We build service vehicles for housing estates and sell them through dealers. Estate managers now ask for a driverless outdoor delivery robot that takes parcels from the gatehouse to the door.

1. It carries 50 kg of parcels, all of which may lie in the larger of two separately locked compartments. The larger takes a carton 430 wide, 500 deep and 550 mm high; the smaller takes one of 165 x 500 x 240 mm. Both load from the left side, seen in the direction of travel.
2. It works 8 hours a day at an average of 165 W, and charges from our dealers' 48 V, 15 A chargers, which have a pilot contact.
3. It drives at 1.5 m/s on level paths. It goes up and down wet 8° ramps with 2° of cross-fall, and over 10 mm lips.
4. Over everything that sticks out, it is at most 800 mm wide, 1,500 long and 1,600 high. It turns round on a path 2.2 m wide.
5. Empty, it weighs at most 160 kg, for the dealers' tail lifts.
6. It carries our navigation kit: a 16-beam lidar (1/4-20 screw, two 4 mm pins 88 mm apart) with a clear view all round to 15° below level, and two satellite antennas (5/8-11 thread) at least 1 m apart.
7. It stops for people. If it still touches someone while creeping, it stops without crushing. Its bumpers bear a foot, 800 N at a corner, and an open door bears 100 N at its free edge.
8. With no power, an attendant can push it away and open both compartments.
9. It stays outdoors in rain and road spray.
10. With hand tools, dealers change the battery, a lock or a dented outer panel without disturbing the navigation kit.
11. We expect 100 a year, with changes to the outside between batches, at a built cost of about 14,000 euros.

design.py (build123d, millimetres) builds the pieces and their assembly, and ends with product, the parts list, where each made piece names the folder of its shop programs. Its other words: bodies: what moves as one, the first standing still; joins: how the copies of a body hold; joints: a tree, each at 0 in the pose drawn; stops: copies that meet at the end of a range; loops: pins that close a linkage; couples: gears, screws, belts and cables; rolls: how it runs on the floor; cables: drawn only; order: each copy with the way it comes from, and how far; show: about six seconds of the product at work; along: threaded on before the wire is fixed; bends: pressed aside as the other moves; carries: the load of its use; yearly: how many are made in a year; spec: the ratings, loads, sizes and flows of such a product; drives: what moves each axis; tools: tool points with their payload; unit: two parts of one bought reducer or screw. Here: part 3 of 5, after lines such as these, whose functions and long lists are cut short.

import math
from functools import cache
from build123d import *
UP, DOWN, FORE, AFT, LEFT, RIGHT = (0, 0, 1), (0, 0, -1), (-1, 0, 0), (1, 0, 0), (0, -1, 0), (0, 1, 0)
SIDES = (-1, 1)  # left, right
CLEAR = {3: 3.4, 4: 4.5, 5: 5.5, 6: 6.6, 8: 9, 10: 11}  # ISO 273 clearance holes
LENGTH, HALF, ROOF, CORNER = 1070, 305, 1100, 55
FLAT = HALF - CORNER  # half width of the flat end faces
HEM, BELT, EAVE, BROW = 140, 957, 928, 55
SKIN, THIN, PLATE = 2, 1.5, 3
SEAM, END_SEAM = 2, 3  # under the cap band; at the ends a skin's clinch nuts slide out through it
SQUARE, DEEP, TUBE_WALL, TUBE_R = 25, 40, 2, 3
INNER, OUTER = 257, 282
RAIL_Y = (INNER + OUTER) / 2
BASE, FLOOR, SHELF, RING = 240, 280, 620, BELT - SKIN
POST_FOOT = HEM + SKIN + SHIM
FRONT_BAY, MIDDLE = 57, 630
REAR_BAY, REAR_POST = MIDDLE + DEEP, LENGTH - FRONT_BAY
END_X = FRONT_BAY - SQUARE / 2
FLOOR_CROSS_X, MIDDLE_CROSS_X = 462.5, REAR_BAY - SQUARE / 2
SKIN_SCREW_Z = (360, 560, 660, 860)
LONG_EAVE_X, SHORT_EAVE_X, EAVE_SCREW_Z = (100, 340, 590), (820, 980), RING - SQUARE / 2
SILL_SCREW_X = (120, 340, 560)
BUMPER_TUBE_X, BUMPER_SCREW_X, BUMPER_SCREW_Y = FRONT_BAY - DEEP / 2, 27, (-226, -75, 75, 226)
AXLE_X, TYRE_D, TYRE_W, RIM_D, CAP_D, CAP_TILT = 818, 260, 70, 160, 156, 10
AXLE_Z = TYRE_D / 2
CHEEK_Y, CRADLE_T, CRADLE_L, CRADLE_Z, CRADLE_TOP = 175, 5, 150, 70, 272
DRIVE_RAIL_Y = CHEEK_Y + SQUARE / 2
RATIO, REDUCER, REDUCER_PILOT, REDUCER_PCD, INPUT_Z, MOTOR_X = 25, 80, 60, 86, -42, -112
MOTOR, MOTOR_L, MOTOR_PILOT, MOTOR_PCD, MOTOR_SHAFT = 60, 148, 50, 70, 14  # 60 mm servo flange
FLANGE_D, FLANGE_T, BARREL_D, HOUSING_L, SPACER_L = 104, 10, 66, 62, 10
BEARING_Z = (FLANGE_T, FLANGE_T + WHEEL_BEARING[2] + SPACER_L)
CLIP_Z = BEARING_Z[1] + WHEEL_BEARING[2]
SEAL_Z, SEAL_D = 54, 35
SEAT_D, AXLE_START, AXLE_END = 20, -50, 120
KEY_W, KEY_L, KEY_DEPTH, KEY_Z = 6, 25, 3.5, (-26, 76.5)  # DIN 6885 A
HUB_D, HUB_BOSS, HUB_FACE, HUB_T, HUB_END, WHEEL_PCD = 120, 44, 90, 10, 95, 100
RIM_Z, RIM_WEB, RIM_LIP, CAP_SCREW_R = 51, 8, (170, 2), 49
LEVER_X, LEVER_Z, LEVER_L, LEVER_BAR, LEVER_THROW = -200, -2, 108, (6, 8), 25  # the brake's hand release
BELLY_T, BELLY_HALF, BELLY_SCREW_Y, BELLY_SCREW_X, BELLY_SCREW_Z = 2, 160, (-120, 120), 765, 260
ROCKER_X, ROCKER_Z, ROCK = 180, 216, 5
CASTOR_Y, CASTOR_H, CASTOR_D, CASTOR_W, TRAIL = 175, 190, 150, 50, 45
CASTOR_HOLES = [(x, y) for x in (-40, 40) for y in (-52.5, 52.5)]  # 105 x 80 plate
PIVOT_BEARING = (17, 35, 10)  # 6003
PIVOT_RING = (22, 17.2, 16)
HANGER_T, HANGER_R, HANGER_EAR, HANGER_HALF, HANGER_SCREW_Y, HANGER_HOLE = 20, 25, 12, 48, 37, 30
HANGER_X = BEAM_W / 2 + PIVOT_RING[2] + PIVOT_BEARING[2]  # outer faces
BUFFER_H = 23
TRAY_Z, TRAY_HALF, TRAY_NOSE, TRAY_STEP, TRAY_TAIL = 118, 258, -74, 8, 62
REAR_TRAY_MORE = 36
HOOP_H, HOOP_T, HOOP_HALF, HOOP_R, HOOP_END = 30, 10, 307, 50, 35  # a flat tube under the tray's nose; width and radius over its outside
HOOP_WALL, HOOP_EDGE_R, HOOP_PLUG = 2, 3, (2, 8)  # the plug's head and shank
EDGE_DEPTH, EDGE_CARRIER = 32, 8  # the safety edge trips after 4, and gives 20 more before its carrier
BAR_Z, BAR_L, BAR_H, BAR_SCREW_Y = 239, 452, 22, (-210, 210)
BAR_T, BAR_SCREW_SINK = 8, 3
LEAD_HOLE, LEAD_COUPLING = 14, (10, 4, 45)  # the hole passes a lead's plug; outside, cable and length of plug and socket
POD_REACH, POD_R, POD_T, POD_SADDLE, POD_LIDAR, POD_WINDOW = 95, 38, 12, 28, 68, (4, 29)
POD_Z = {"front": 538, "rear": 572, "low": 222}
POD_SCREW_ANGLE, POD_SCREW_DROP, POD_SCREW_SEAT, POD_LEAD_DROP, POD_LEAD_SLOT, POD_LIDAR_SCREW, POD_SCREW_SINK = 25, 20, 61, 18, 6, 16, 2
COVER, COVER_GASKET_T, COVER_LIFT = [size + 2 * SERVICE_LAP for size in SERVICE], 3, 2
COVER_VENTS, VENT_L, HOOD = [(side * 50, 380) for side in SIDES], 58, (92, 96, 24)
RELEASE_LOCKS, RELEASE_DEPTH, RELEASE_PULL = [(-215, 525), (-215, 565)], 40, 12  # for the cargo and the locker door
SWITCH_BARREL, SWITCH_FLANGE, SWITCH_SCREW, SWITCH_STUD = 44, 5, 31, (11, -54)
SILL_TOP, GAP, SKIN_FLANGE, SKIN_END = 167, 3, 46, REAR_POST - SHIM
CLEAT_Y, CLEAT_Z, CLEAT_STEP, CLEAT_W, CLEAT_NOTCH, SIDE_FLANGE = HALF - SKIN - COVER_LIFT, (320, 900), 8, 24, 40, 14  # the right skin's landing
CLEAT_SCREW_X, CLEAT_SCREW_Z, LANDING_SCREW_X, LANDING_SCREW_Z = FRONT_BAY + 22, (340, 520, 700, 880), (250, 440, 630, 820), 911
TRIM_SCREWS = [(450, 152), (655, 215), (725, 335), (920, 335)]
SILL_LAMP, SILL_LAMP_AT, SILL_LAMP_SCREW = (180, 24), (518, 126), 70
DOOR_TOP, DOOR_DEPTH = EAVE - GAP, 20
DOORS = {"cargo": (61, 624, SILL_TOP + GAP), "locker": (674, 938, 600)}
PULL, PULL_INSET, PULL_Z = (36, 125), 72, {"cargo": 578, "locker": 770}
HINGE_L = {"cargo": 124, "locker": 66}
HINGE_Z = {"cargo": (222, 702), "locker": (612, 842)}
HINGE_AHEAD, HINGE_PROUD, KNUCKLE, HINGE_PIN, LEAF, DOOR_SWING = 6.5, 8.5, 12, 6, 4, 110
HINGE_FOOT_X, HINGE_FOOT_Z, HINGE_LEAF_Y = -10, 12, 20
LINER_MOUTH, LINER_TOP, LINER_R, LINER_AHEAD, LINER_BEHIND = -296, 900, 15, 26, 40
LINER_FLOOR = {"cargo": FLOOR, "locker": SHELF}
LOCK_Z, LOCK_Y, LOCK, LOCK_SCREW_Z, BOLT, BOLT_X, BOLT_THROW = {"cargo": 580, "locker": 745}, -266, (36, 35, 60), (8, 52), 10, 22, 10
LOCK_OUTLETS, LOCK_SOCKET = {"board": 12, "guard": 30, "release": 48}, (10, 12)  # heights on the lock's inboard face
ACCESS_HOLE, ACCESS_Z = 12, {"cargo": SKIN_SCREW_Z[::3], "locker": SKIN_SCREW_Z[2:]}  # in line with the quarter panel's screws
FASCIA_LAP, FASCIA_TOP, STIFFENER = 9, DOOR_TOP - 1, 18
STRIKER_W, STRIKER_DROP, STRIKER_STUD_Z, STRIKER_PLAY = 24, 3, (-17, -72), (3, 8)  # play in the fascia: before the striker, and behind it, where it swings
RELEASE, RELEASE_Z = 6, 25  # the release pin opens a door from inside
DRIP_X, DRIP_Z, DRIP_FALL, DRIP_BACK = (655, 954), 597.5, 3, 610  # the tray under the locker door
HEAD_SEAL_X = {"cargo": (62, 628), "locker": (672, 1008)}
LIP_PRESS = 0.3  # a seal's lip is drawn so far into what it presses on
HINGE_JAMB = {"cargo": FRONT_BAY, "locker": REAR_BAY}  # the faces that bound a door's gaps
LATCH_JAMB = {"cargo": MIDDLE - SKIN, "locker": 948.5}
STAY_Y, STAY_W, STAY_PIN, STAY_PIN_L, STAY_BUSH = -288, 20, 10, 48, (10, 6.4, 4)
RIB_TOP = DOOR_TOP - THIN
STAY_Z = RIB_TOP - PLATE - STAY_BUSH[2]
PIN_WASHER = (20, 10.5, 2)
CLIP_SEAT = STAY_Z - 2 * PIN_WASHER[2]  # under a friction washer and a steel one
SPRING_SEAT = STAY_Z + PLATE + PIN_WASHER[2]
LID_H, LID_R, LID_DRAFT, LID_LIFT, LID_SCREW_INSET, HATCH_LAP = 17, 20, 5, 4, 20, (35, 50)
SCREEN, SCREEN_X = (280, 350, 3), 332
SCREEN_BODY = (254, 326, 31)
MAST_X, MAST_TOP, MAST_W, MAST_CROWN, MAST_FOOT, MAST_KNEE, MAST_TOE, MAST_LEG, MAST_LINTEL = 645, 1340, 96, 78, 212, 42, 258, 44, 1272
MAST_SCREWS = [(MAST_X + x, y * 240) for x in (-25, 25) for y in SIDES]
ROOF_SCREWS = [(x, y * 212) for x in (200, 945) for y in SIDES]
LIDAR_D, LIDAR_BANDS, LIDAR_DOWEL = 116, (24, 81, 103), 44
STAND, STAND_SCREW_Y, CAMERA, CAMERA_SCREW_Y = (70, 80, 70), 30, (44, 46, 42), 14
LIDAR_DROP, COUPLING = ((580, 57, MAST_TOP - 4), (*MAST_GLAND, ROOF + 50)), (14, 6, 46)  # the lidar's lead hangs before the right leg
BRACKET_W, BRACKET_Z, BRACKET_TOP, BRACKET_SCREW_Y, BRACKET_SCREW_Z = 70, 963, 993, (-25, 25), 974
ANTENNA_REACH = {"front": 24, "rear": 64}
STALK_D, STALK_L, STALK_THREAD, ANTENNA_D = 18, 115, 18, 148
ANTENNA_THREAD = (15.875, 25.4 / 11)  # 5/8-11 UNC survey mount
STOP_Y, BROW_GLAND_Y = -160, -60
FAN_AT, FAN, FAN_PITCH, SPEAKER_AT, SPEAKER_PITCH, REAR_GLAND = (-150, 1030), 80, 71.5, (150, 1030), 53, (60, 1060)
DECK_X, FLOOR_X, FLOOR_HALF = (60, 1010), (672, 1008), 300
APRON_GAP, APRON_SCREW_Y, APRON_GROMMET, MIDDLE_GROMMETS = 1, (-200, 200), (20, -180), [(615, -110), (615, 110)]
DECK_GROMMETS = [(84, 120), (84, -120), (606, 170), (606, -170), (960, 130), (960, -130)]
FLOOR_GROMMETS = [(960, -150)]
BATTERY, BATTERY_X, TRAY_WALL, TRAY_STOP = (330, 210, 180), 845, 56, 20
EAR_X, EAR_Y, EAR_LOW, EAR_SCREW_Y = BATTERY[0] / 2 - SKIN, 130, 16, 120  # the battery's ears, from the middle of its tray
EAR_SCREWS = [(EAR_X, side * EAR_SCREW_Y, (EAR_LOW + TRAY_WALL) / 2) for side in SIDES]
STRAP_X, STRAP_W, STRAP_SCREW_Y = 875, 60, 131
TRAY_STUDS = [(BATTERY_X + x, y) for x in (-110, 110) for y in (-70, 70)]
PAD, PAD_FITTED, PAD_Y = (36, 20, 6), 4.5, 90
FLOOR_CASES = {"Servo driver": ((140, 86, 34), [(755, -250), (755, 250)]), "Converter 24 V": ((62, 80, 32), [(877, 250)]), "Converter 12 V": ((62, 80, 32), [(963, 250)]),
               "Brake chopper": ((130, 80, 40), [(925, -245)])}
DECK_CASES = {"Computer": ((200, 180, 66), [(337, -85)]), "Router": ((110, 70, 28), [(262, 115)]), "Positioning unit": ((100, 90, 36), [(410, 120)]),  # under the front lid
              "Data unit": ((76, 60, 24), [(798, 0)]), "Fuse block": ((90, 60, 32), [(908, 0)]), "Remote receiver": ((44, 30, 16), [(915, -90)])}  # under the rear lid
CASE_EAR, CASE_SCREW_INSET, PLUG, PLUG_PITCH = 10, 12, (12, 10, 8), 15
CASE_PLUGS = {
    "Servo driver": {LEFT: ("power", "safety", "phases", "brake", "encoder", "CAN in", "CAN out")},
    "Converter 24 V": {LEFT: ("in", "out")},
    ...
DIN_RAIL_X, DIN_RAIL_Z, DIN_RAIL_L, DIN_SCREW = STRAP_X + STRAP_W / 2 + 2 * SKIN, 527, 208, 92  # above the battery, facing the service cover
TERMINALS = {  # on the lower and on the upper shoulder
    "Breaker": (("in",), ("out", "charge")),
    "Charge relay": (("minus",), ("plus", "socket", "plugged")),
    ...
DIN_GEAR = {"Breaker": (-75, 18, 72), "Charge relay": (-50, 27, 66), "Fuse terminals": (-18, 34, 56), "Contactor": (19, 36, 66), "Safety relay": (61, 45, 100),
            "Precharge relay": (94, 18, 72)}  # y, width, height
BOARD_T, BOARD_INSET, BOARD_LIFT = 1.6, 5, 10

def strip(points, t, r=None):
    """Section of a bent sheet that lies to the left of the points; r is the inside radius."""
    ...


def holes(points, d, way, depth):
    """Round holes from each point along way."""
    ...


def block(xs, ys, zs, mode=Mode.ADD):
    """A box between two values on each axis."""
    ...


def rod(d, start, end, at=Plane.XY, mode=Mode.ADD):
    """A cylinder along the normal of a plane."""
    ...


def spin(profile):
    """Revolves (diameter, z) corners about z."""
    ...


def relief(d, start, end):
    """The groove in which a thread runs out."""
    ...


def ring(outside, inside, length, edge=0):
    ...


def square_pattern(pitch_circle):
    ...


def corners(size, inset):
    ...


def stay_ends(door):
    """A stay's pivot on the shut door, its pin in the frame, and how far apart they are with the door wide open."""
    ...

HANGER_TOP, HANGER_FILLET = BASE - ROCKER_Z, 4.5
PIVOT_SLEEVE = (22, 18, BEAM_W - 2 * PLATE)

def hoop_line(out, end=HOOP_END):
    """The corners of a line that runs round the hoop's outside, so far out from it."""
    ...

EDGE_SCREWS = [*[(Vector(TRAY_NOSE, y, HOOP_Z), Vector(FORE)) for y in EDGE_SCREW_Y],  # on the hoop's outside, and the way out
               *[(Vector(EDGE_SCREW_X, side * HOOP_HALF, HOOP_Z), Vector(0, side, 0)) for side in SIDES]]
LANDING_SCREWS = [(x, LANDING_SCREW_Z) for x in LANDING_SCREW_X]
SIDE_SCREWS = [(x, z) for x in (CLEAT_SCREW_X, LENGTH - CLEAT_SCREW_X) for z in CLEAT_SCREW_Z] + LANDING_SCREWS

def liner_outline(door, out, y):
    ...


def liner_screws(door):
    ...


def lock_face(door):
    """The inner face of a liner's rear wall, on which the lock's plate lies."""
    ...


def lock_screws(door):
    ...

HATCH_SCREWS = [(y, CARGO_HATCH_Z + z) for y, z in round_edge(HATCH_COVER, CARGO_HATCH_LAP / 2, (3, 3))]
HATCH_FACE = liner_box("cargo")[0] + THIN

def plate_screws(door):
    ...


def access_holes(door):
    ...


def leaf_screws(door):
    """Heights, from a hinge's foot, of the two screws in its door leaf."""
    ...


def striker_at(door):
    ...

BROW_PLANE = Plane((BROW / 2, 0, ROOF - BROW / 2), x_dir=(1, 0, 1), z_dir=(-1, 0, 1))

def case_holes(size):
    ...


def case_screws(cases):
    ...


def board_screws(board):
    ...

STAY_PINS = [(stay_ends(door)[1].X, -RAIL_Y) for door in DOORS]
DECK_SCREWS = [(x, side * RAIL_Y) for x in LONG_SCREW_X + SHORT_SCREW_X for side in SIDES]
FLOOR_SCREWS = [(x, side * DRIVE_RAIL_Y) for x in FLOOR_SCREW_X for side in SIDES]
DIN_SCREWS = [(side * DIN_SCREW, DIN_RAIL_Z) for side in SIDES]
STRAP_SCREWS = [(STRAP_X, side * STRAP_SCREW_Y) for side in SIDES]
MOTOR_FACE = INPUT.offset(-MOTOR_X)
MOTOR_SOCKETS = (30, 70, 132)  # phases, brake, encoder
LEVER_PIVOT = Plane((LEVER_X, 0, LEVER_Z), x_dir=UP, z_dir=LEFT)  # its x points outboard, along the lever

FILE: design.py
def make_motor_case():
    with BuildPart() as part:
        with BuildSketch(MOTOR_FACE):
            RectangleRounded(MOTOR, MOTOR, 4)
        extrude(amount=7)
        with BuildSketch(MOTOR_FACE.offset(7)):
            Rectangle(MOTOR, MOTOR)
            with Locations(*corners((MOTOR, MOTOR), 2)):
                RectangleRounded(18, 18, 5, mode=Mode.SUBTRACT)
        extrude(amount=MOTOR_L - 7)
        rod(MOTOR_PILOT, -3, 0, MOTOR_FACE)
        for place in MOTOR_SOCKETS:
            rod(16, INPUT_Z - MOTOR / 2 - 12, INPUT_Z, Plane((MOTOR_X - place, 0, 0)))
        rod(MOTOR_SHAFT + 0.1, -3, 10, MOTOR_FACE, Mode.SUBTRACT)
        rod(32.6, 10, 80, MOTOR_FACE, Mode.SUBTRACT)
        rod(MOTOR_SHAFT + 0.1, 80, MOTOR_L - 10, MOTOR_FACE, Mode.SUBTRACT)
        holes([MOTOR_FACE.from_local_coords(p) for p in square_pattern(MOTOR_PCD)], CLEAR[5], FORE, 7)
        block((LEVER_X - 14, LEVER_X + 14), (-9, 9), (INPUT_Z + MOTOR / 2, LEVER_Z + 14))
        with BuildSketch(LEVER_PIVOT):  # the ends of this pocket stop the release lever
            Circle(7.1)
            for angle in (0, LEVER_THROW / 2, LEVER_THROW):
                Rectangle(20, LEVER_BAR[0], rotation=angle, align=(Align.MIN, Align.CENTER))
            Circle(2, mode=Mode.SUBTRACT)
        extrude(amount=LEVER_BAR[1] / 2 + 0.1, both=True, mode=Mode.SUBTRACT)
    return part.part


def make_brake_lever():
    """Reached under the arch trim. Pushed forward past centre, it holds the brake off and its switch opens the stop circuit."""
    with BuildPart() as part:
        with BuildSketch(LEVER_PIVOT):
            Circle(7)
            Rectangle(LEVER_L, LEVER_BAR[0], align=(Align.MIN, Align.CENTER))
            Circle(2.05, mode=Mode.SUBTRACT)
        extrude(amount=LEVER_BAR[1] / 2, both=True)
        with Locations((LEVER_X, 0, LEVER_Z + LEVER_L)):
            Sphere(10)
    return part.part


def make_motor_rotor():
    with BuildPart() as part:
        rod(MOTOR_SHAFT, -30, MOTOR_L - 11, MOTOR_FACE)
        rod(32, 10.2, 79.8, MOTOR_FACE)
        block((MOTOR_X + 8, MOTOR_X + 28), (0, 9), (INPUT_Z - 2.5, INPUT_Z + 2.5))
    return part.part


def make_rim():
    web, end, well = HUB_FACE + RIM_WEB, RIM_Z + TYRE_W, RIM_D - 12
    with BuildPart() as part:
        lip, thick = RIM_LIP
        spin([(lip, RIM_Z), (lip, RIM_Z + thick), (RIM_D, RIM_Z + thick), (RIM_D, end - thick), (lip, end - thick), (lip, end),
              (well, end), (well, web), (HUB_BOSS + 0.1, web), (HUB_BOSS + 0.1, HUB_FACE), (well, HUB_FACE), (well, RIM_Z)])
        holes([(x, y, web) for x, y in square_pattern(WHEEL_PCD)], CLEAR[10], DOWN, RIM_WEB)
        holes([(0, side * CAP_SCREW_R, web) for side in SIDES], 4, DOWN, RIM_WEB)
        rod(8, well / 2 - 16, well / 2 + 1, Plane((0, 0, end - 10), z_dir=AFT))  # valve, behind the hub cap
    return part.part


def make_tyre():
    with BuildPart() as part:
        with BuildSketch(Plane.XZ) as section:
            with Locations((RIM_D / 2, RIM_Z)):
                Rectangle((TYRE_D - RIM_D) / 2, TYRE_W, align=Align.MIN)
            fillet(section.vertices().group_by(Axis.X)[-1], 27)
            with Locations((RIM_D / 2, RIM_Z + TYRE_W / 2)):  # the air chamber
                RectangleRounded(TYRE_D - RIM_D - 16, TYRE_W - 14, 20, mode=Mode.SUBTRACT)
                with GridLocations(1, TYRE_W - RIM_LIP[1], 1, 2):
                    Rectangle(RIM_LIP[0] - RIM_D, RIM_LIP[1], mode=Mode.SUBTRACT)
            with Locations((TYRE_D / 2, RIM_Z + TYRE_W / 2)), GridLocations(1, 12, 1, 3):
                Rectangle(8, 3, mode=Mode.SUBTRACT)
        revolve(axis=Axis.Z)
    return part.part


CASTOR_AXLE = Plane((TRAIL, 0, CASTOR_D / 2 - CASTOR_H), x_dir=AFT, z_dir=RIGHT)


def make_castor_plate():
    with BuildPart() as part:
        with BuildSketch():
            RectangleRounded(110, 135, 10)
        extrude(amount=-5)
        spin([(0, -5), (78, -5), (72, -16), (20, -16), (20, -24.2), (36, -24.2), (36, -29), (0, -29)])
        holes(CASTOR_HOLES, CLEAR[10], DOWN, 5)
    return part.part


CASTOR_HUB = CASTOR_W / 2 + 5


def make_castor_fork():
    axle = CASTOR_AXLE.origin.Z
    with BuildPart() as part:
        rod(88, -24, -16)
        for side in SIDES:
            with BuildSketch(Plane.XZ.offset(side * (CASTOR_HUB + 2))):
                Polygon((-26, -20), (TRAIL - 16, axle - 12), (TRAIL + 12, axle - 16), (TRAIL + 18, axle + 6), (26, -20), align=None)
            extrude(amount=2, both=True)
            rod(20, side * (CASTOR_HUB + 4), side * (CASTOR_HUB + 10), CASTOR_AXLE)
        rod(12, -CASTOR_HUB - 4, CASTOR_HUB + 4, CASTOR_AXLE)
        rod(20.1, -24, -16, mode=Mode.SUBTRACT)
    return part.part


def make_castor_wheel():
    # Tyre and rim are one solid
    with BuildPart() as part:
        rod(CASTOR_D, -CASTOR_W / 2, CASTOR_W / 2)
        fillet(part.edges().filter_by(GeomType.CIRCLE), 20)
        for side in SIDES:
            rod(76, side * 10, side * CASTOR_W, mode=Mode.SUBTRACT)
        rod(38, 0.2 - CASTOR_HUB, CASTOR_HUB - 0.2)
        rod(12.1, -CASTOR_HUB, CASTOR_HUB, mode=Mode.SUBTRACT)
    return part.part


def make_buffer():
    with BuildPart() as part:
        spin([(0, -14), (8, -14), (8, 0), (22, 0), (22, BUFFER_H - 4), (16, BUFFER_H), (0, BUFFER_H)])
    return part.part


def make_safety_edge():
    with BuildPart() as part:
        extrude(Plane.XY.offset(TRAY_Z) * strip(hoop_line(EDGE_DEPTH), EDGE_DEPTH, HOOP_R), SKIN + HOOP_H, dir=DOWN)
        nose = part.faces().sort_by(Axis.X)[0]
        fillet(nose.edges().filter_by(Axis.Y), 14)
        for point, out in EDGE_SCREWS:
            holes([point], 4, out, EDGE_CARRIER)
    return part.part


def make_lead_bush():
    """Guards the safety edge's lead through both walls of the hoop."""
    bore = LEAD_COUPLING[1] + 0.5
    with BuildPart() as part:
        spin([(bore, 1.5), (LEAD_HOLE + 4, 1.5), (LEAD_HOLE + 4, 0), (LEAD_HOLE, 0), (LEAD_HOLE, -HOOP_WALL), (LEAD_HOLE + 2, -HOOP_WALL), (LEAD_HOLE, -HOOP_WALL - 2),
              (LEAD_HOLE, -HOOP_T), (bore, -HOOP_T)])
    return part.part


def make_hoop_plug():
    with BuildPart() as part:
        with BuildSketch():
            RectangleRounded(HOOP_T, HOOP_H, HOOP_EDGE_R)
        extrude(amount=HOOP_PLUG[0])
        with BuildSketch():
            RectangleRounded(HOOP_T - 2 * HOOP_WALL, HOOP_H - 2 * HOOP_WALL, HOOP_EDGE_R - HOOP_WALL)
        shank = extrude(amount=-HOOP_PLUG[1])
        chamfer(shank.edges().group_by(Axis.Z)[0], 0.5)
    return part.part


# ---------------------------------------------------------------- bought units: doors

def make_frame_leaf(door):
    length, foot, face = HINGE_L[door], HALF + HINGE_PROUD - OUTER, KNUCKLE / 2
    with BuildPart() as part:
        for low, high in ((0, length / 4), (length * 3 / 4, length)):
            rod(KNUCKLE, low, high)
            block((face - LEAF, face), (1, foot), (low, high))
        block((2 * HINGE_FOOT_X, face), (foot - LEAF, foot), (0, length))
        rod(HINGE_PIN, 0, length, mode=Mode.SUBTRACT)
        holes([(HINGE_FOOT_X, foot, z) for z in (HINGE_FOOT_Z, length - HINGE_FOOT_Z)], CLEAR[4], LEFT, LEAF)
    return part.part


def make_door_leaf(door):
    low, high = HINGE_L[door] / 4, HINGE_L[door] * 3 / 4 - 0.4
    with BuildPart() as part:
        rod(KNUCKLE, low, high)
        block((HINGE_AHEAD - LEAF, HINGE_AHEAD), (1, HINGE_LEAF_Y + 6), (low, high))
        rod(HINGE_PIN + 0.1, 0, HINGE_L[door], mode=Mode.SUBTRACT)
        holes([(HINGE_AHEAD, HINGE_LEAF_Y, z) for z in leaf_screws(door)], 4, FORE, LEAF)
    return part.part


def make_stay_pin():
    groove = CLIP_SEAT - RING
    with BuildPart() as part:
        spin([(0, -STAY_PIN_L), (STAY_PIN - 2, -STAY_PIN_L), (STAY_PIN, 1 - STAY_PIN_L), (STAY_PIN, 0), (18, 0), (18, 3), (16, 4), (0, 4)])
        relief(8, groove - 1.05, groove)  # DIN 6799 8
    return part.part


def make_hinge_pin(door):
    with BuildPart() as part:
        spin([(0, -HINGE_L[door]), (HINGE_PIN - 1, -HINGE_L[door]), (HINGE_PIN, 0.5 - HINGE_L[door]), (HINGE_PIN, 0), (KNUCKLE - 1, 0), (KNUCKLE - 3, 3), (0, 3)])
    return part.part


def make_door_seal(door):
    # The hollow bulb is 10 high, and the shut door squeezes it to 7.5; it is drawn solid and nearly as squeezed
    grip, bulb = LINER_MOUTH + 8, THIN / 2 - HALF
    with BuildPart() as part:
        extrude(liner_outline(door, 2.5, grip), grip - bulb, dir=LEFT)
        extrude(liner_outline(door, 0, grip), grip - LINER_MOUTH, dir=LEFT, mode=Mode.SUBTRACT)
        extrude(liner_outline(door, -THIN, grip), grip - LINER_MOUTH, dir=LEFT)
        extrude(liner_outline(door, -THIN - 2.5, grip), grip - bulb, dir=LEFT, mode=Mode.SUBTRACT)
    return part.part


def make_head_seal(door):
    """Stuck on the top rail behind the cap band; its lip wipes the door's upper flange and turns the run-off outward."""
    (front, rear), lip = HEAD_SEAL_X[door], DOOR_TOP - LIP_PRESS
    section = [(0, 8), (0, 22), (2, 22), (2, 13), (20, 13), (20, 10), (14, 0), (12, 0), (17, 10), (2, 10), (2, 8)]  # out from the rail, up from the lip
    with BuildPart() as part:
        with BuildSketch(Plane.YZ.offset(front)):
            Polygon(*[(-OUTER - out, lip + up) for out, up in section], align=None)
        extrude(amount=rear - front, dir=AFT)
    return part.part


def make_hinge_seal(door):
    """Stuck on the post behind a door's front gap; its lip presses on the fascia's back and makes a gutter of the gap."""
    section = [(0, 13), (2, 13), (2, 6), (12, 1.5), (12, -LIP_PRESS), (8, -LIP_PRESS), (0, TUBE_R)]  # aft from the post, in from the fascia
    with BuildPart() as part:
        with BuildSketch(Plane.XY.offset(LINER_FLOOR[door])):
            Polygon(*[(HINGE_JAMB[door] + aft, inward - OUTER) for aft, inward in section], align=None)
        extrude(amount=RING - SQUARE - LINER_FLOOR[door], dir=UP)
    return part.part

def make_latch_seal(door):
    """Stuck on the jamb behind a door's rear gap; its lip wipes the door's flange, outside the striker's slot. At the cargo door its heel presses on the fascia."""
    lip, heel = LATCH_JAMB[door] - DOORS[door][1] + LIP_PRESS, -LIP_PRESS if door == "cargo" else THIN
    section = [(0, heel), (0, 14), (1.5, 14), (lip, 5), (lip, 3), (1.5, 11), (1.5, 2), (3, 2), (3, heel)]  # forward from the jamb, out from the fascia
    low = LINER_FLOOR[door] - FASCIA_LAP + 2
    with BuildPart() as part:
        with BuildSketch(Plane.XY.offset(low)):
            Polygon(*[(LATCH_JAMB[door] - fore, -OUTER - THIN - out) for fore, out in section], align=None)
        extrude(amount=DOOR_TOP - LIP_PRESS - low, dir=UP)
    return part.part


def make_access_plug():
    with BuildPart() as part:
        spin([(0, 1.5), (ACCESS_HOLE + 4, 1.5), (ACCESS_HOLE + 4, 0), (ACCESS_HOLE, 0), (ACCESS_HOLE, -THIN), (ACCESS_HOLE + 2, -THIN), (ACCESS_HOLE - 1, -THIN - 2), (0, -THIN - 2)])
    return part.part


def lock_outlet(name):
    return Plane((LOCK[0] / 2, LOCK[1] - 12, LOCK_OUTLETS[name]), z_dir=RIGHT)


def make_lock_case():
    """Its inboard face has a socket for each lead, and the ferrule of the release cable."""
    with BuildPart() as part:
        block((0, LOCK[0]), (-12, LOCK[1] - 12), (0, LOCK[2]))
        for name in LOCK_OUTLETS:
            rod(LOCK_SOCKET[0], 0, LOCK_SOCKET[1], lock_outlet(name))
        block((BOLT_X - BOLT / 2 - 0.1, BOLT_X + BOLT / 2 + 0.1), (-BOLT / 2 - 0.1, BOLT / 2 + 0.1), (0, 20), Mode.SUBTRACT)
        rod(16.2, 20, 30 + BOLT_THROW, Plane((BOLT_X, 0, 0)), Mode.SUBTRACT)
        block((0, BOLT_X), (-RELEASE / 2 - 0.5, RELEASE / 2 + 0.5), (RELEASE_Z - 4, RELEASE_Z + BOLT_THROW + 4), Mode.SUBTRACT)
        holes([(0, 6, z) for z in LOCK_SCREW_Z], 4, AFT, 8)
    return part.part


def make_lock_bolt():
    with BuildPart() as part:
        with BuildSketch(Plane.YZ.offset(BOLT_X)):
            Polygon((BOLT / 2, -BOLT_THROW), (BOLT / 2, 20), (-BOLT / 2, 20), (-BOLT / 2, 0), (BOLT / 2 - 1, -BOLT_THROW), align=None)
        extrude(amount=BOLT / 2, both=True)
        rod(16, 20, 30, Plane((BOLT_X, 0, 0)))
        rod(RELEASE, -10, BOLT_X, Plane((0, 0, RELEASE_Z), z_dir=AFT))
    return part.part


# ---------------------------------------------------------------- bought units: sensors, lamps and switches

def make_lidar_housing():
    base, window, top = LIDAR_BANDS
    with BuildPart() as part:
        spin([(0, 0), (LIDAR_D - 6, 0), (LIDAR_D - 2, 2), (LIDAR_D - 2, base), (30, base), (30, window), (LIDAR_D, window), (LIDAR_D, top - 4), (LIDAR_D - 8, top), (0, top)])
        holes([(0, 0, 0)], 6.35, UP, 12)
        holes([(0, side * LIDAR_DOWEL, 0) for side in SIDES], 4, UP, 6)
    return part.part


def make_lidar_rotor():
    # The rotor spins behind a fixed, sealed window; the two are one ring here
    return ring(LIDAR_D, 30.1, LIDAR_BANDS[1] - LIDAR_BANDS[0] - 0.2)


def make_coupling(outside, cable, length):
    with BuildPart() as part:
        spin([(cable, 0), (cable + 2, 0), (outside - 2, 10), (outside - 2, 17), (outside, 17), (outside, length - 17), (outside - 2, length - 17), (outside - 2, length - 10),
              (cable + 2, length), (cable, length)])
    return part.part


def make_pod_lidar():
    top, low = POD_WINDOW
    with BuildPart() as part:
        spin([(0, 0), (POD_LIDAR, 0), (POD_LIDAR, -top), (POD_LIDAR - 10, -top), (POD_LIDAR - 10, -low), (POD_LIDAR, -low), (POD_LIDAR - 3, -low - 4), (0, -low - 4)])
        holes([(0, side * POD_LIDAR_SCREW, 0) for side in SIDES], 3, DOWN, 8)
    return part.part


def make_pod_window():
    return ring(POD_LIDAR, POD_LIDAR - 10, POD_WINDOW[1] - POD_WINDOW[0])


def make_antenna_dome():
    with BuildPart() as part:
        with BuildSketch(Plane.XZ):
            with BuildLine():
                Polyline((ANTENNA_D / 2, 36), (ANTENNA_D / 2, 30), (ANTENNA_D / 2 - 14, 23), (0, 23), (0, 62))
                TangentArc((0, 62), (ANTENNA_D / 2, 36), tangent=(1, 0))
            make_face()
        revolve(axis=Axis.Z)
    return part.part


def make_antenna_neck():
    with BuildPart() as part:
        spin([(ANTENNA_THREAD[0], 0), (24, 0), (36, 23), (0, 23), (0, 20), (ANTENNA_THREAD[0], 20)])
    return part.part


def make_camera():
    with BuildPart() as part:
        Box(*CAMERA, align=(Align.CENTER, Align.CENTER, Align.MIN))
        fillet(part.edges().filter_by(Axis.X), 5)
        rod(26, CAMERA[0] / 2, CAMERA[0] / 2 + 14, Plane((0, 0, CAMERA[2] / 2), z_dir=FORE))
        holes([(0, side * CAMERA_SCREW_Y, 0) for side in SIDES], 3, UP, 7)
    return part.part


def make_screen():
    """Its glass lies on the lid, and its body hangs through the window."""
    with BuildPart() as part:
        with BuildSketch():
            RectangleRounded(*SCREEN[:2], 4)
        extrude(amount=SCREEN[2])
        with BuildSketch():
            RectangleRounded(*SCREEN_BODY[:2], 4)
        extrude(amount=-SCREEN_BODY[2])
    return part.part


def lamp_bar(length, high, proud, r):
    with BuildSketch() as outline:
        RectangleRounded(length, high, r)
    bar = extrude(outline.sketch, proud)
    fillet(bar.edges().group_by(Axis.Z)[-1], 2)


def make_light_bar():
    with BuildPart() as part:
        lamp_bar(BAR_L, BAR_H, BAR_T, 9)
        with Locations(*[(y, 0, BAR_T) for y in BAR_SCREW_Y]):  # it is screwed on from outside
            CounterBoreHole(CLEAR[4] / 2, 4.2, BAR_SCREW_SINK)
    return part.part


def make_sill_lamp():
    with BuildPart() as part:
        lamp_bar(*SILL_LAMP, 7, 3)
        holes([(side * SILL_LAMP_SCREW, 0, 0) for side in SIDES], 4, UP, 6)
    return part.part


def panel_part(neck, depth, head):
    """A part for a round hole: its threaded neck lies below z = 0, its head is given as (diameter, z) corners."""
    with BuildPart() as part:
        spin([(0, -depth), (neck, -depth), (neck, 0), *head, (0, head[-1][1])])
    return part.part


def make_marker():
    with BuildPart() as part:
        with BuildSketch():
            SlotOverall(36, 16)
        extrude(amount=6)
        fillet(part.edges().group_by(Axis.Z)[-1], 3)
        rod(12, -14, 0)
    return part.part


STOP_STROKE = 5


def make_stop_body():
    # Its two contact blocks clip on behind the nut and are left out
    with BuildPart() as part:
        add(panel_part(22, 42, [(58, 0), (58, 1.5), (30, 1.5), (28, 11)]))
        rod(14.1, -10 - STOP_STROKE, 11, mode=Mode.SUBTRACT)
        rod(18, -10 - STOP_STROKE, -6, mode=Mode.SUBTRACT)
    return part.part


def make_stop_head():
    with BuildPart() as part:
        spin([(0, -10), (17.8, -10), (17.8, -6), (14, -6), (14, 17), (40, 17), (40, 24), (34, 28), (18, 30), (0, 30)])
    return part.part


def make_release_body():
    with BuildPart() as part:
        add(panel_part(22, RELEASE_DEPTH, [(28, 0), (28, 2), (25, 4)]))
        rod(14.1, -30, 4, mode=Mode.SUBTRACT)
        rod(18, -30, RELEASE_PULL - 26, mode=Mode.SUBTRACT)
    return part.part


def make_release_barrel():
    """Turned by its key, it pulls out and draws the cable that lifts a lock's bolt."""
    with BuildPart() as part:
        spin([(0, -30), (17.8, -30), (17.8, -26), (14, -26), (14, 4), (0, 4)])
        block((-4, 4), (-1, 1), (-14, 4), Mode.SUBTRACT)
    return part.part


def make_main_switch():
    with BuildPart() as part:
        with BuildSketch():
            SlotOverall(2 * SWITCH_SCREW + 18, SWITCH_BARREL + 4)
        extrude(amount=SWITCH_FLANGE)
        rod(SWITCH_BARREL, -36, 0)
        rod(24, SWITCH_FLANGE, 18)
        block((-4, 4), (-19, 19), (18, 32))
        for side in SIDES:
            rod(8, SWITCH_STUD[1], -36, Plane((0, side * SWITCH_STUD[0], 0)))
        holes([(side * SWITCH_SCREW, 0, 0) for side in SIDES], CLEAR[5], UP, SWITCH_FLANGE)
    return part.part


def make_beacon_dome():
    with BuildPart() as part:
        rod(54, 0, 62)
        fillet(part.edges().group_by(Axis.Z)[-1], 16)
    return part.part


def square_unit(size, depth, pitch, throat):
    """A fan or loudspeaker, screwed on at its corners; its face lies on z = 0."""
    with BuildPart() as part:
        with BuildSketch():
            RectangleRounded(size, size, 4)
        extrude(amount=-depth)
        with BuildSketch():
            Circle(throat / 2)
            Circle(throat / 5, mode=Mode.SUBTRACT)
            if size == FAN:
                with PolarLocations(throat / 3, 7):
                    Rectangle(throat / 2, 3, rotation=25, mode=Mode.SUBTRACT)
        extrude(amount=-depth if size == FAN else -6, mode=Mode.SUBTRACT)
        holes(corners((pitch, pitch), 0), 4, DOWN, 12)
    return part.part


def make_hood():
    """Keeps rain out of a vent. Its x points up; it is open below, and is screwed on through four wells."""
    high, wide, deep = HOOD
    wells = corners((FAN_PITCH, FAN_PITCH), 0)
    with BuildPart() as part:
        Box(*HOOD, align=(Align.CENTER, Align.CENTER, Align.MIN))
        fillet(part.edges().group_by(Axis.Z)[-1].sort_by(Axis.X)[1:], 3)
        block((-high / 2, high / 2 - SKIN), (SKIN - wide / 2, wide / 2 - SKIN), (0, deep - SKIN), Mode.SUBTRACT)
        with Locations(*wells):
            Cylinder(6.5, deep, align=(Align.CENTER, Align.CENTER, Align.MIN))
        with Locations(*[(x, y, deep) for x, y in wells]):
            CounterBoreHole(CLEAR[4] / 2, 5, deep - SKIN)
    return part.part


def make_post_strip():
    """The middle of the right skin presses on it, so that the skin doesn't drum."""
    with BuildPart() as part:
        block((MIDDLE + 5, REAR_BAY - 5), (OUTER, HALF - SKIN), (FLOOR + 20, LINER_TOP))
    return part.part


def splash_strip(side, front):
    with BuildPart() as part:
        block((front, FLOOR_X[0] - APRON_GAP), (side * OUTER, side * (HALF - SKIN)), (FLOOR - 20, FLOOR))
    return part.part


def make_drip_strip():
    """Stuck inside the quarter panel; it presses up on the locker's drip tray, and closes the slit under it."""
    top = DRIP_Z - DRIP_FALL
    with BuildPart() as part:
        block((DRIP_X[0] - 5, DRIP_X[1] + 5), (SKIN - HALF, SKIN + 8 - HALF), (top - 12, top))
    return part.part


def make_floor_seal():
    """Keeps a wheel's spray from the rear floor; the side skin squeezes its bulb from 4 to 3."""
    half = (FLOOR_X[1] - FLOOR_X[0]) / 2 - 6
    with BuildPart() as part:
        block((-half, half), (-6, 4), (-1.5, PLATE + 1.5))
        block((-half, half), (-6, 0), (0, PLATE), Mode.SUBTRACT)
    return part.part


def make_end_seal():
    """Pushed into the seam under the cap band. Its barbs catch behind the band and the black panel, and its face sheds the roof's run-off over the panel."""
    top, barb = END_SEAM + LIP_PRESS, 0.8
    section = [(-SKIN, -LIP_PRESS), (0, -LIP_PRESS), (0, -barb), (3.5, 0.5), (3.5, 2), (SKIN, END_SEAM + barb), (SKIN, top), (0, top),
               (0, END_SEAM + barb), (-SKIN, 2)]  # in from the band's face, up from the panel's edge
    with BuildPart() as part:
        with BuildLine(Plane.XY.offset(BELT)):
            FilletPolyline((FRONT_BAY, -HALF), (0, -HALF), (0, HALF), (FRONT_BAY, HALF), radius=CORNER)
        with BuildSketch(Plane.YZ.offset(FRONT_BAY)):
            Polygon(*[(inward - HALF, BELT + up) for inward, up in section], align=None)
        sweep()
    return part.part


def make_filter():
    with BuildPart() as part:
        block((-COVER_LIFT, 8 - COVER_LIFT), (-90, 90), (COVER_VENTS[0][1] - 31, COVER_VENTS[0][1] + 31))
    return part.part


# ---------------------------------------------------------------- bought units: electrics

BATTERY_PLUG, BATTERY_CAN = (BATTERY[0] / 2 + 16, -50, 150), (BATTERY[0] / 2 + 16, -88, 135)  # where their leads leave


def make_battery():
    """A slide-in pack. Its rear face has two ears, a bow handle, a shrouded power plug and the BMS's socket; its top has a second grip."""
    face, (plug_x, plug_y, plug_z) = BATTERY[0] / 2, BATTERY_PLUG
    with BuildPart() as part:
        Box(*BATTERY, align=(Align.CENTER, Align.CENTER, Align.MIN))
        fillet(part.edges(), 4)
        block((EAR_X, face), (-EAR_Y, EAR_Y), (EAR_LOW - THIN, TRAY_WALL - THIN))
        holes([(x, y, z - THIN) for x, y, z in EAR_SCREWS], CLEAR[6], AFT, SKIN)
        with BuildSketch(Plane.XY.offset(BATTERY[2] / 2 - 6)), Locations((face, 0)):
            RectangleRounded(84, 130, 18)
            offset(amount=-10, mode=Mode.SUBTRACT)
        extrude(amount=12)
        block((30 - face, 100 - face), (-55, 55), (BATTERY[2] - 35, BATTERY[2]), Mode.SUBTRACT)
        block((57 - face, 73 - face), (-55, 55), (BATTERY[2] - 10, BATTERY[2]))
        block((face, plug_x + 8), (plug_y - 18, plug_y + 18), (plug_z - 30, plug_z))
        rod(14, -16, 0, Plane(BATTERY_CAN, z_dir=AFT))
    return part.part


def make_strap_pad():
    with BuildPart() as part:
        Box(*PAD, align=(Align.CENTER, Align.CENTER, Align.MIN))
    return part.part


def case_plugs(name):
    """The place of each plug's outer face on a case."""
    size, plugs = {**FLOOR_CASES, **DECK_CASES}[name][0], {}
    for way, labels in CASE_PLUGS[name].items():
        along = Vector(UP).cross(Vector(way))
        face = Vector(way) * (size[way[0] == 0] / 2 + PLUG[2]) + Vector(0, 0, size[2] / 2)
        plugs.update({label: Plane(face + along * PLUG_PITCH * (k - (len(labels) - 1) / 2), x_dir=along, z_dir=way) for k, label in enumerate(labels)})
    return plugs


def make_case(name):
    """A finned case with latching plugs on its sides and an ear at each end."""
    size = {**FLOOR_CASES, **DECK_CASES}[name][0]
    with BuildPart() as part:
        Box(*size, align=(Align.CENTER, Align.CENTER, Align.MIN))
        chamfer(part.edges().filter_by(Axis.Z), 2)
        with Locations((0, 0, size[2])), GridLocations(1, 10, 1, size[1] // 10 - 2):
            Box(size[0] - 24, 4, 8, mode=Mode.SUBTRACT)
        with Locations(*case_plugs(name).values()):
            Box(*PLUG, align=(Align.CENTER, Align.CENTER, Align.MAX))
            Box(4, PLUG[1] / 2 + 2, PLUG[2], align=(Align.CENTER, Align.MIN, Align.MAX))  # key and latch
        Box(size[0] + 2 * CASE_EAR, size[1] - 8, SKIN, align=(Align.CENTER, Align.CENTER, Align.MIN))
        holes(case_holes(size), CLEAR[4], UP, SKIN)
    return part.part


DIN_W, DIN_H = 35, 7.5  # EN 60715 top-hat rail


def make_din_rail():
    with BuildPart() as part:
        line = [(-DIN_W / 2, DIN_H - 1), (-13.5, DIN_H - 1), (-13.5, 0), (13.5, 0), (13.5, DIN_H - 1), (DIN_W / 2, DIN_H - 1)]
        extrude(Plane.YZ * strip(line, 1, 0.5), DIN_RAIL_L / 2, both=True)
        holes([(side * DIN_SCREW, 0, 0) for side in SIDES], CLEAR[4], UP, 1)
    return part.part


SHOULDER = 46


def din_terminals(name):
    """The mouth of each terminal; they stand in two staggered rows on each shoulder."""
    width = DIN_GEAR[name][1]
    return {label: (round((width - 3) / len(row) * (k - (len(row) - 1) / 2)), side * (28 + 10 * (k % 2)), SHOULDER) for side, row in zip(SIDES, TERMINALS[name]) for k, label in enumerate(row)}


def make_din_gear(name):
    _, width, high = DIN_GEAR[name]
    along = (-width / 2, width / 2)
    with BuildPart() as part:
        block(along, (-43, 43), (4, SHOULDER))
        block(along, (-22.5, 22.5), (SHOULDER, high))
        holes(din_terminals(name).values(), 3, DOWN, 3)
        block(along, (-DIN_W / 2, DIN_W / 2), (DIN_H - 1, DIN_H), Mode.SUBTRACT)
        block(along, (0.6 - DIN_W / 2, DIN_W / 2 - 0.6), (4, DIN_H), Mode.SUBTRACT)
    return part.part


# ---------------------------------------------------------------- places

HERE = Location()
ENDS = (HERE, Location((LENGTH, 0, 0), (0, 0, 180)))  # front, rear
FRONT, REAR = ENDS[:1], ENDS[1:]
HOOPS = (ENDS[0], ENDS[1] * Pos(-REAR_TRAY_MORE, 0, HEM - TRAY_Z))
CLEATS = [HERE, Location((LENGTH, 0, sum(CLEAT_Z)), (0, 180, 0))]
DRIVES = [Location(Plane((AXLE_X, side * CHEEK_Y, AXLE_Z), x_dir=AFT, z_dir=(0, side, 0))) for side in SIDES]
WHEELS = [drive * Rot(0, 0, -CAP_TILT) for drive in DRIVES]
ROCKER = Pos(ROCKER_X, 0, ROCKER_Z)
CASTORS = [Pos(ROCKER_X, side * CASTOR_Y, CASTOR_H) for side in SIDES]
HANGERS = [ROCKER * Location(Plane((side * HANGER_X, 0, 0), x_dir=(0, side, 0), z_dir=(side, 0, 0))) for side in SIDES]
HINGES = {door: [Pos(DOORS[door][0] - HINGE_AHEAD, -HALF - HINGE_PROUD, z) for z in HINGE_Z[door]] for door in DOORS}
LOCKS = [Pos(lock_face(door), LOCK_Y, LOCK_Z[door]) for door in DOORS]
STRIKERS = [Pos(striker_at(door)) for door in DOORS]
STAYS = [Plane(pivot, x_dir=pin - pivot, z_dir=UP) for pivot, pin, _ in map(stay_ends, DOORS)]
STAY_STUDS = [(plane.origin.X, STAY_Y) for plane in STAYS]
MAST = Pos(MAST_X, 0, ROOF)
COUPLING_AT = Location(Plane(LIDAR_DROP[0], z_dir=Vector(LIDAR_DROP[1]) - Vector(LIDAR_DROP[0])).offset(25))
LID_TOP = ROOF + LID_LIFT + LID_H
FLOOR_TOP = FLOOR + PLATE
TRAY = Pos(BATTERY_X, 0, FLOOR_TOP)


def pod(end, side, z):
    return end * Pos(CORNER, side * FLAT, z) * Rot(0, 0, 180 - 45 * side)


PODS = [pod(ENDS[0], 1, POD_Z["front"]), pod(ENDS[0], -1, POD_Z["low"]), pod(ENDS[1], 1, POD_Z["rear"]), pod(ENDS[1], -1, POD_Z["low"])]
ANTENNAS = [end * Pos(-reach, 0, BRACKET_TOP) for end, reach in zip(ENDS, ANTENNA_REACH.values())]


def spots(points, way=UP, frames=(HERE,), x=None):
    """A place at each point in each frame, with its z along way."""
    x = x or (AFT if abs(Vector(way).normalized().Z) == 1 else None)
    return [frame * Location(Plane(p, x_dir=x, z_dir=way)) for frame in frames for p in points]


def level(points, z):
    return [(x, y, z) for x, y in points]


def upright(points, x):
    return [(x, y, z) for y, z in points]


def flanks(points, out, way=1, x=None):
    """Places at (x, z) on both sides, out from the skin, with z pointing outward or inward."""
    return [place for side in SIDES for place in spots([(px, side * (HALF + out), z) for px, z in points], (0, way * side, 0), x=x)]


def behind(places, t):
    """The places of the nuts behind a panel."""
    return [place * Pos(0, 0, -t) * Rot(180, 0, 0) for place in places]


def pod_screws(radius, way):
    return [frame * Rot(0, 0, side * POD_SCREW_ANGLE) * spots([(radius, 0, -POD_SCREW_DROP)], way)[0] for frame in PODS for side in SIDES]


def din_place(y):
    return Location(Plane((DIN_RAIL_X, y, DIN_RAIL_Z), x_dir=RIGHT, z_dir=AFT))


def on_lead(frame, point, way, along):
    """The place of a coupling on a lead that runs from a point along way."""
    return frame * Location(Plane(point, z_dir=way).offset(along))


POD_LEAD_TURN, BAR_LEAD_TURN, STOP_LEAD_TURN = (CORNER - 10, 0, -POD_LEAD_DROP), (APRON_GROMMET[0], 0, BAR_Z), (0, 0, -60)
STOP = Location(BROW_PLANE) * Pos(0, STOP_Y)
POD_NUT_SEAT = math.sqrt((CORNER - SKIN) ** 2 - 4**2)  # a nut's rim bears in the hollow of the corner
BASE_Z, TOP_Z = BASE + DEEP / 2, RING - SQUARE / 2
AT = {
    "Hinge post": [Pos(END_X, -RAIL_Y)],
    "Corner post": [Pos(END_X, RAIL_Y), *[ENDS[1] * Pos(END_X, -side * RAIL_Y) for side in SIDES]],
    "Middle post": [Pos(MIDDLE + DEEP / 2, side * RAIL_Y) for side in SIDES],
    "Side rail": [Pos(0, side * RAIL_Y, BASE_Z) for side in SIDES],
    "Drive rail": [Pos(0, side * DRIVE_RAIL_Y, BASE_Z) for side in SIDES],
    "Long rail": [Pos(0, side * RAIL_Y, TOP_Z) for side in SIDES],
    "Short rail": [Pos(0, side * RAIL_Y, z) for z in (SHELF - SQUARE / 2, TOP_Z) for side in SIDES],
    "Base cross": [Pos(x, 0, BASE_Z) for x in (END_X, FLOOR_CROSS_X, MIDDLE_CROSS_X, LENGTH - END_X)],
    "Pivot cross": [Pos(ROCKER_X + side * (HANGER_X - HANGER_T / 2), 0, BASE_Z) for side in SIDES],
    "Bumper tube": [end * Pos(BUMPER_TUBE_X, 0, POST_FOOT + SQUARE / 2) for end in ENDS],
    "Top tie": [Pos(x, 0, TOP_Z) for x in (END_X, MIDDLE + DEEP / 2, LENGTH - END_X)],
    "Hanger rivet nut": spots([(side * HANGER_SCREW_Y, HANGER_TOP, -HANGER_T / 2) for side in SIDES], LEFT, HANGERS),
    "Bumper rivet nut": spots([(BUMPER_SCREW_X, y, POST_FOOT) for y in BUMPER_SCREW_Y], DOWN, ENDS),
    "Buffer rivet nut": spots([(ROCKER_X, side * RAIL_Y, BASE) for side in SIDES], DOWN),
    "Buffer": spots([(ROCKER_X, side * RAIL_Y, BASE) for side in SIDES], DOWN),
    "Belly pan screw": spots([(BELLY_SCREW_X, y, CRADLE_Z - BELLY_T) for y in BELLY_SCREW_Y], DOWN),
    "Belly rail screw": spots([(FLOOR_CROSS_X + SQUARE / 2 + BELLY_T, y, BELLY_SCREW_Z) for y in BELLY_SCREW_Y], AFT),
    # drives
    **dict.fromkeys(("Reducer case", "Reducer input", "Motor case", "Motor rotor", "Brake lever", "Bearing housing"), DRIVES),
    **dict.fromkeys(("Reducer output", "Axle", "Hub", "Rim", "Tyre", "Hub cap"), WHEELS),
    "Motor screw": spots([MOTOR_FACE.offset(7).from_local_coords(p) for p in square_pattern(MOTOR_PCD)], FORE, DRIVES),
    "Housing screw": spots(level(square_pattern(REDUCER_PCD), FLANGE_T), UP, DRIVES),
    "Wheel bearing inner": spots([(0, 0, z) for z in BEARING_Z], UP, DRIVES),
    "Wheel bearing outer": spots([(0, 0, z) for z in BEARING_Z], UP, DRIVES),
    "Bearing spacer": spots([(0, 0, BEARING_Z[1] - SPACER_L)], UP, DRIVES),
    "Circlip": spots([(0, 0, CLIP_Z)], UP, DRIVES),
    "Shaft seal": spots([(0, 0, SEAL_Z)], UP, DRIVES),
    "Key": spots([(SEAT_D / 2 - KEY_DEPTH, 0, z) for z in KEY_Z], AFT, WHEELS, UP),
    "Axle washer": spots([(0, 0, HUB_END)], UP, WHEELS),
    "Axle nut": spots([(0, 0, HUB_END + 3)], UP, WHEELS),
    "Wheel screw": spots(level(square_pattern(WHEEL_PCD), HUB_FACE + RIM_WEB), UP, WHEELS),
    "Hub cap screw": spots([(0, side * CAP_SCREW_R, HUB_FACE + RIM_WEB + 3) for side in SIDES], UP, WHEELS),
    # rocker
    "Hanger": HANGERS,
    "Hanger screw": spots([(side * HANGER_SCREW_Y, HANGER_TOP - HANGER_EAR, -HANGER_T / 2) for side in SIDES], LEFT, HANGERS),
    "Pivot bearing inner": spots([(0, 0, -PIVOT_BEARING[2])], UP, HANGERS),
    "Pivot bearing outer": spots([(0, 0, -PIVOT_BEARING[2])], UP, HANGERS),
    "Pivot ring": spots([(0, 0, -PIVOT_BEARING[2] - PIVOT_RING[2])], UP, HANGERS) + HANGERS,
    "Pivot sleeve": spots([(-PIVOT_SLEEVE[2] / 2, 0, 0)], AFT, [ROCKER]),
    "Pivot shaft": spots([(0, 0, 0)], AFT, [ROCKER]),
    "Pivot nut": spots([(0, 0, PIVOT_RING[2])], UP, HANGERS),
    "Castor plate": CASTORS,
    "Castor fork": CASTORS,
    "Castor wheel": [castor * Location(CASTOR_AXLE) for castor in CASTORS],
    "Castor screw": spots(level(CASTOR_HOLES, -5), DOWN, CASTORS),
    "Castor nut": spots(level(CASTOR_HOLES, PLATE), UP, CASTORS),
    # rear floor and deck
    **{name: spots(level(middles, FLOOR_TOP)) for name, (_, middles) in FLOOR_CASES.items()},
    **{name: spots(level(middles, BELT)) for name, (_, middles) in DECK_CASES.items()},
    **{name: [din_place(y)] for name, (y, _, _) in DIN_GEAR.items()},
    "Floor case screw": spots(level(case_screws(FLOOR_CASES), FLOOR_TOP + SKIN)),
    "Deck case screw": spots(level(case_screws(DECK_CASES), BELT + SKIN)),
    "Deck clinch nut": spots(level(case_screws(DECK_CASES), RING), DOWN),
    "Floor screw": spots(level(FLOOR_SCREWS, FLOOR_TOP)),
    "Deck screw": spots(level(DECK_SCREWS, BELT)),
    "Floor seal": [Location((sum(FLOOR_X) / 2, side * FLOOR_HALF, FLOOR), (0, 0, 90 - 90 * side)) for side in SIDES],
    "Floor grommet": spots(level(FLOOR_GROMMETS, FLOOR_TOP)),
    "Deck grommet": spots(level(DECK_GROMMETS, BELT)),
    "Apron screw": spots([(x, y, FLOOR + SKIN) for x in (END_X, MIDDLE_CROSS_X, LENGTH - END_X) for y in APRON_SCREW_Y]),
    "Apron grommet": spots(level(MIDDLE_GROMMETS, FLOOR + SKIN)),
    "Small grommet": spots([(*APRON_GROMMET, FLOOR + SKIN)], UP, ENDS) + [MAST],
    "Floor clinch nut": spots(level(case_screws(FLOOR_CASES), FLOOR), DOWN),
    "Rail clinch nut": spots(upright(DIN_SCREWS, DIN_RAIL_X - SKIN), FORE),
    "Rail screw": spots(upright(DIN_SCREWS, DIN_RAIL_X + 1), AFT),
    "Ear clinch nut": spots([(x - THIN, y, z) for x, y, z in EAR_SCREWS], FORE, [TRAY]),
    "Ear screw": spots([(x + SKIN, y, z) for x, y, z in EAR_SCREWS], AFT, [TRAY]),
    "Battery": [TRAY * Pos(0, 0, THIN)],
    "Strap clinch nut": spots(level(STRAP_SCREWS, FLOOR), DOWN),
    "Strap screw": spots(level(STRAP_SCREWS, FLOOR_TOP + SKIN)),
    "Strap pad": spots([(STRAP_X, side * PAD_Y, FLOOR_TOP + THIN + BATTERY[2] + PAD_FITTED) for side in SIDES], DOWN),
    "Tray stud": spots(level(TRAY_STUDS, FLOOR_TOP + THIN), DOWN),
    "Tray nut": spots(level(TRAY_STUDS, FLOOR), DOWN),
    "Board standoff": spots(level(board_screws("chassis") + board_screws("door"), RING)),
    "Board screw": spots(level(board_screws("chassis") + board_screws("door"), RING + BOARD_LIFT + BOARD_T)),
    "Pillar": spots(level(MAST_SCREWS + ROOF_SCREWS, BELT)),
    "Pillar screw": spots(level(MAST_SCREWS + ROOF_SCREWS, RING), DOWN),
    # sides
    "Skin screw": spots([(x - SKIN, -RAIL_Y, z) for x in (MIDDLE, SKIN_END) for z in SKIN_SCREW_Z], FORE) + spots([(FRONT_BAY + SKIN, RAIL_Y, z) for z in SKIN_SCREW_Z], AFT, CLEATS),
    "Skin shim": spots([(SKIN_END, -RAIL_Y, z) for z in SKIN_SCREW_Z[::2]], AFT, x=UP),
    "Skin cleat": CLEATS,
    "Cleat clinch nut": spots([(CLEAT_SCREW_X, CLEAT_Y - SKIN, z) for z in CLEAT_SCREW_Z], LEFT, CLEATS),
    "Eave clinch nut": spots([(x, CLEAT_Y - SKIN, z) for x, z in LANDING_SCREWS], LEFT),
    "Side screw": spots([(x, HALF, z) for x, z in SIDE_SCREWS], RIGHT),
    "Eave screw": spots([(x, OUTER + SKIN, EAVE_SCREW_Z) for x in LONG_EAVE_X + SHORT_EAVE_X], RIGHT),
    "Sill screw": spots([(x, -OUTER - SKIN, BASE_Z) for x in SILL_SCREW_X], LEFT),
    "Arch trim": [Pos(0, -HALF), Pos(0, HALF + PLATE)],
    "Trim clinch nut": flanks(TRIM_SCREWS, -SKIN, -1),
    "Trim screw": flanks(TRIM_SCREWS, PLATE),
    "Sill lamp": flanks([SILL_LAMP_AT], PLATE, x=AFT),
    "Sill lamp screw": flanks([(SILL_LAMP_AT[0] + side * SILL_LAMP_SCREW, SILL_LAMP_AT[1]) for side in SIDES], 0, -1),
    # doors and liners
    **{f"{door.title()} {leaf} leaf": HINGES[door] for door in DOORS for leaf in ("frame", "door")},
    **{f"{door.title()} hinge pin": spots([(0, 0, HINGE_L[door])], UP, HINGES[door]) for door in DOORS},

    "Frame leaf screw": [place for door in DOORS for place in
                         spots([(HINGE_FOOT_X, HALF + HINGE_PROUD - OUTER - LEAF, z) for z in (HINGE_FOOT_Z, HINGE_L[door] - HINGE_FOOT_Z)], LEFT, HINGES[door])],
    "Door leaf screw": [place for door in DOORS for place in spots([(HINGE_AHEAD + THIN + PLATE, HINGE_LEAF_Y, z) for z in leaf_screws(door)], AFT, HINGES[door])],
    "Door pull": spots([(DOORS[door][1] - PULL_INSET, THIN - HALF, PULL_Z[door]) for door in DOORS], LEFT, x=AFT),
    "Striker": STRIKERS,
    "Striker stud": spots([(0, -SKIN, z) for z in STRIKER_STUD_Z], RIGHT, STRIKERS),
    "Striker nut": spots([(0, PLATE, z) for z in STRIKER_STUD_Z], RIGHT, STRIKERS),
    **{f"{door.title()} stay": [Location(plane)] for door, plane in zip(DOORS, STAYS)},
    "Stay stud": spots(level(STAY_STUDS, RIB_TOP), DOWN),
    "Stay bush": spots(level(STAY_STUDS, RIB_TOP - PLATE), DOWN),
    "Stay washer": spots(level(STAY_STUDS, STAY_Z), DOWN),
    "Stay nut": spots(level(STAY_STUDS, STAY_Z - 1.6), DOWN),
    "Stay pin": spots(level(STAY_PINS, RING)),
    "Stay spring": spots(level(STAY_PINS, SPRING_SEAT)),
    "Friction washer": spots([(*pin, z) for pin in STAY_PINS for z in (STAY_Z + PLATE, STAY_Z - PIN_WASHER[2])]),
    "Pin washer": spots(level(STAY_PINS, CLIP_SEAT)),
    "Pin clip": spots(level(STAY_PINS, CLIP_SEAT), DOWN, x=LEFT),
    "Lock case": LOCKS,
    "Lock bolt": LOCKS,
    "Lock screw": spots(lock_screws("cargo") + lock_screws("locker"), FORE),
    "Lock plate": [Pos(lock_face(door), 0, LOCK_Z[door]) for door in DOORS],
    "Plate clinch nut": spots([(x + THIN, y, z) for door in DOORS for x, y, z in plate_screws(door)], AFT),
    "Plate screw": spots([(x - THIN, y, z) for door in DOORS for x, y, z in plate_screws(door)], FORE),
    "Access plug": spots(access_holes("cargo") + access_holes("locker"), FORE),
    "Hatch clinch nut": spots(upright(HATCH_SCREWS, HATCH_FACE - THIN), FORE),
    "Hatch screw": spots(upright(HATCH_SCREWS, HATCH_FACE + THIN), AFT),
    "Liner screw": spots(liner_screws("cargo") + liner_screws("locker")),
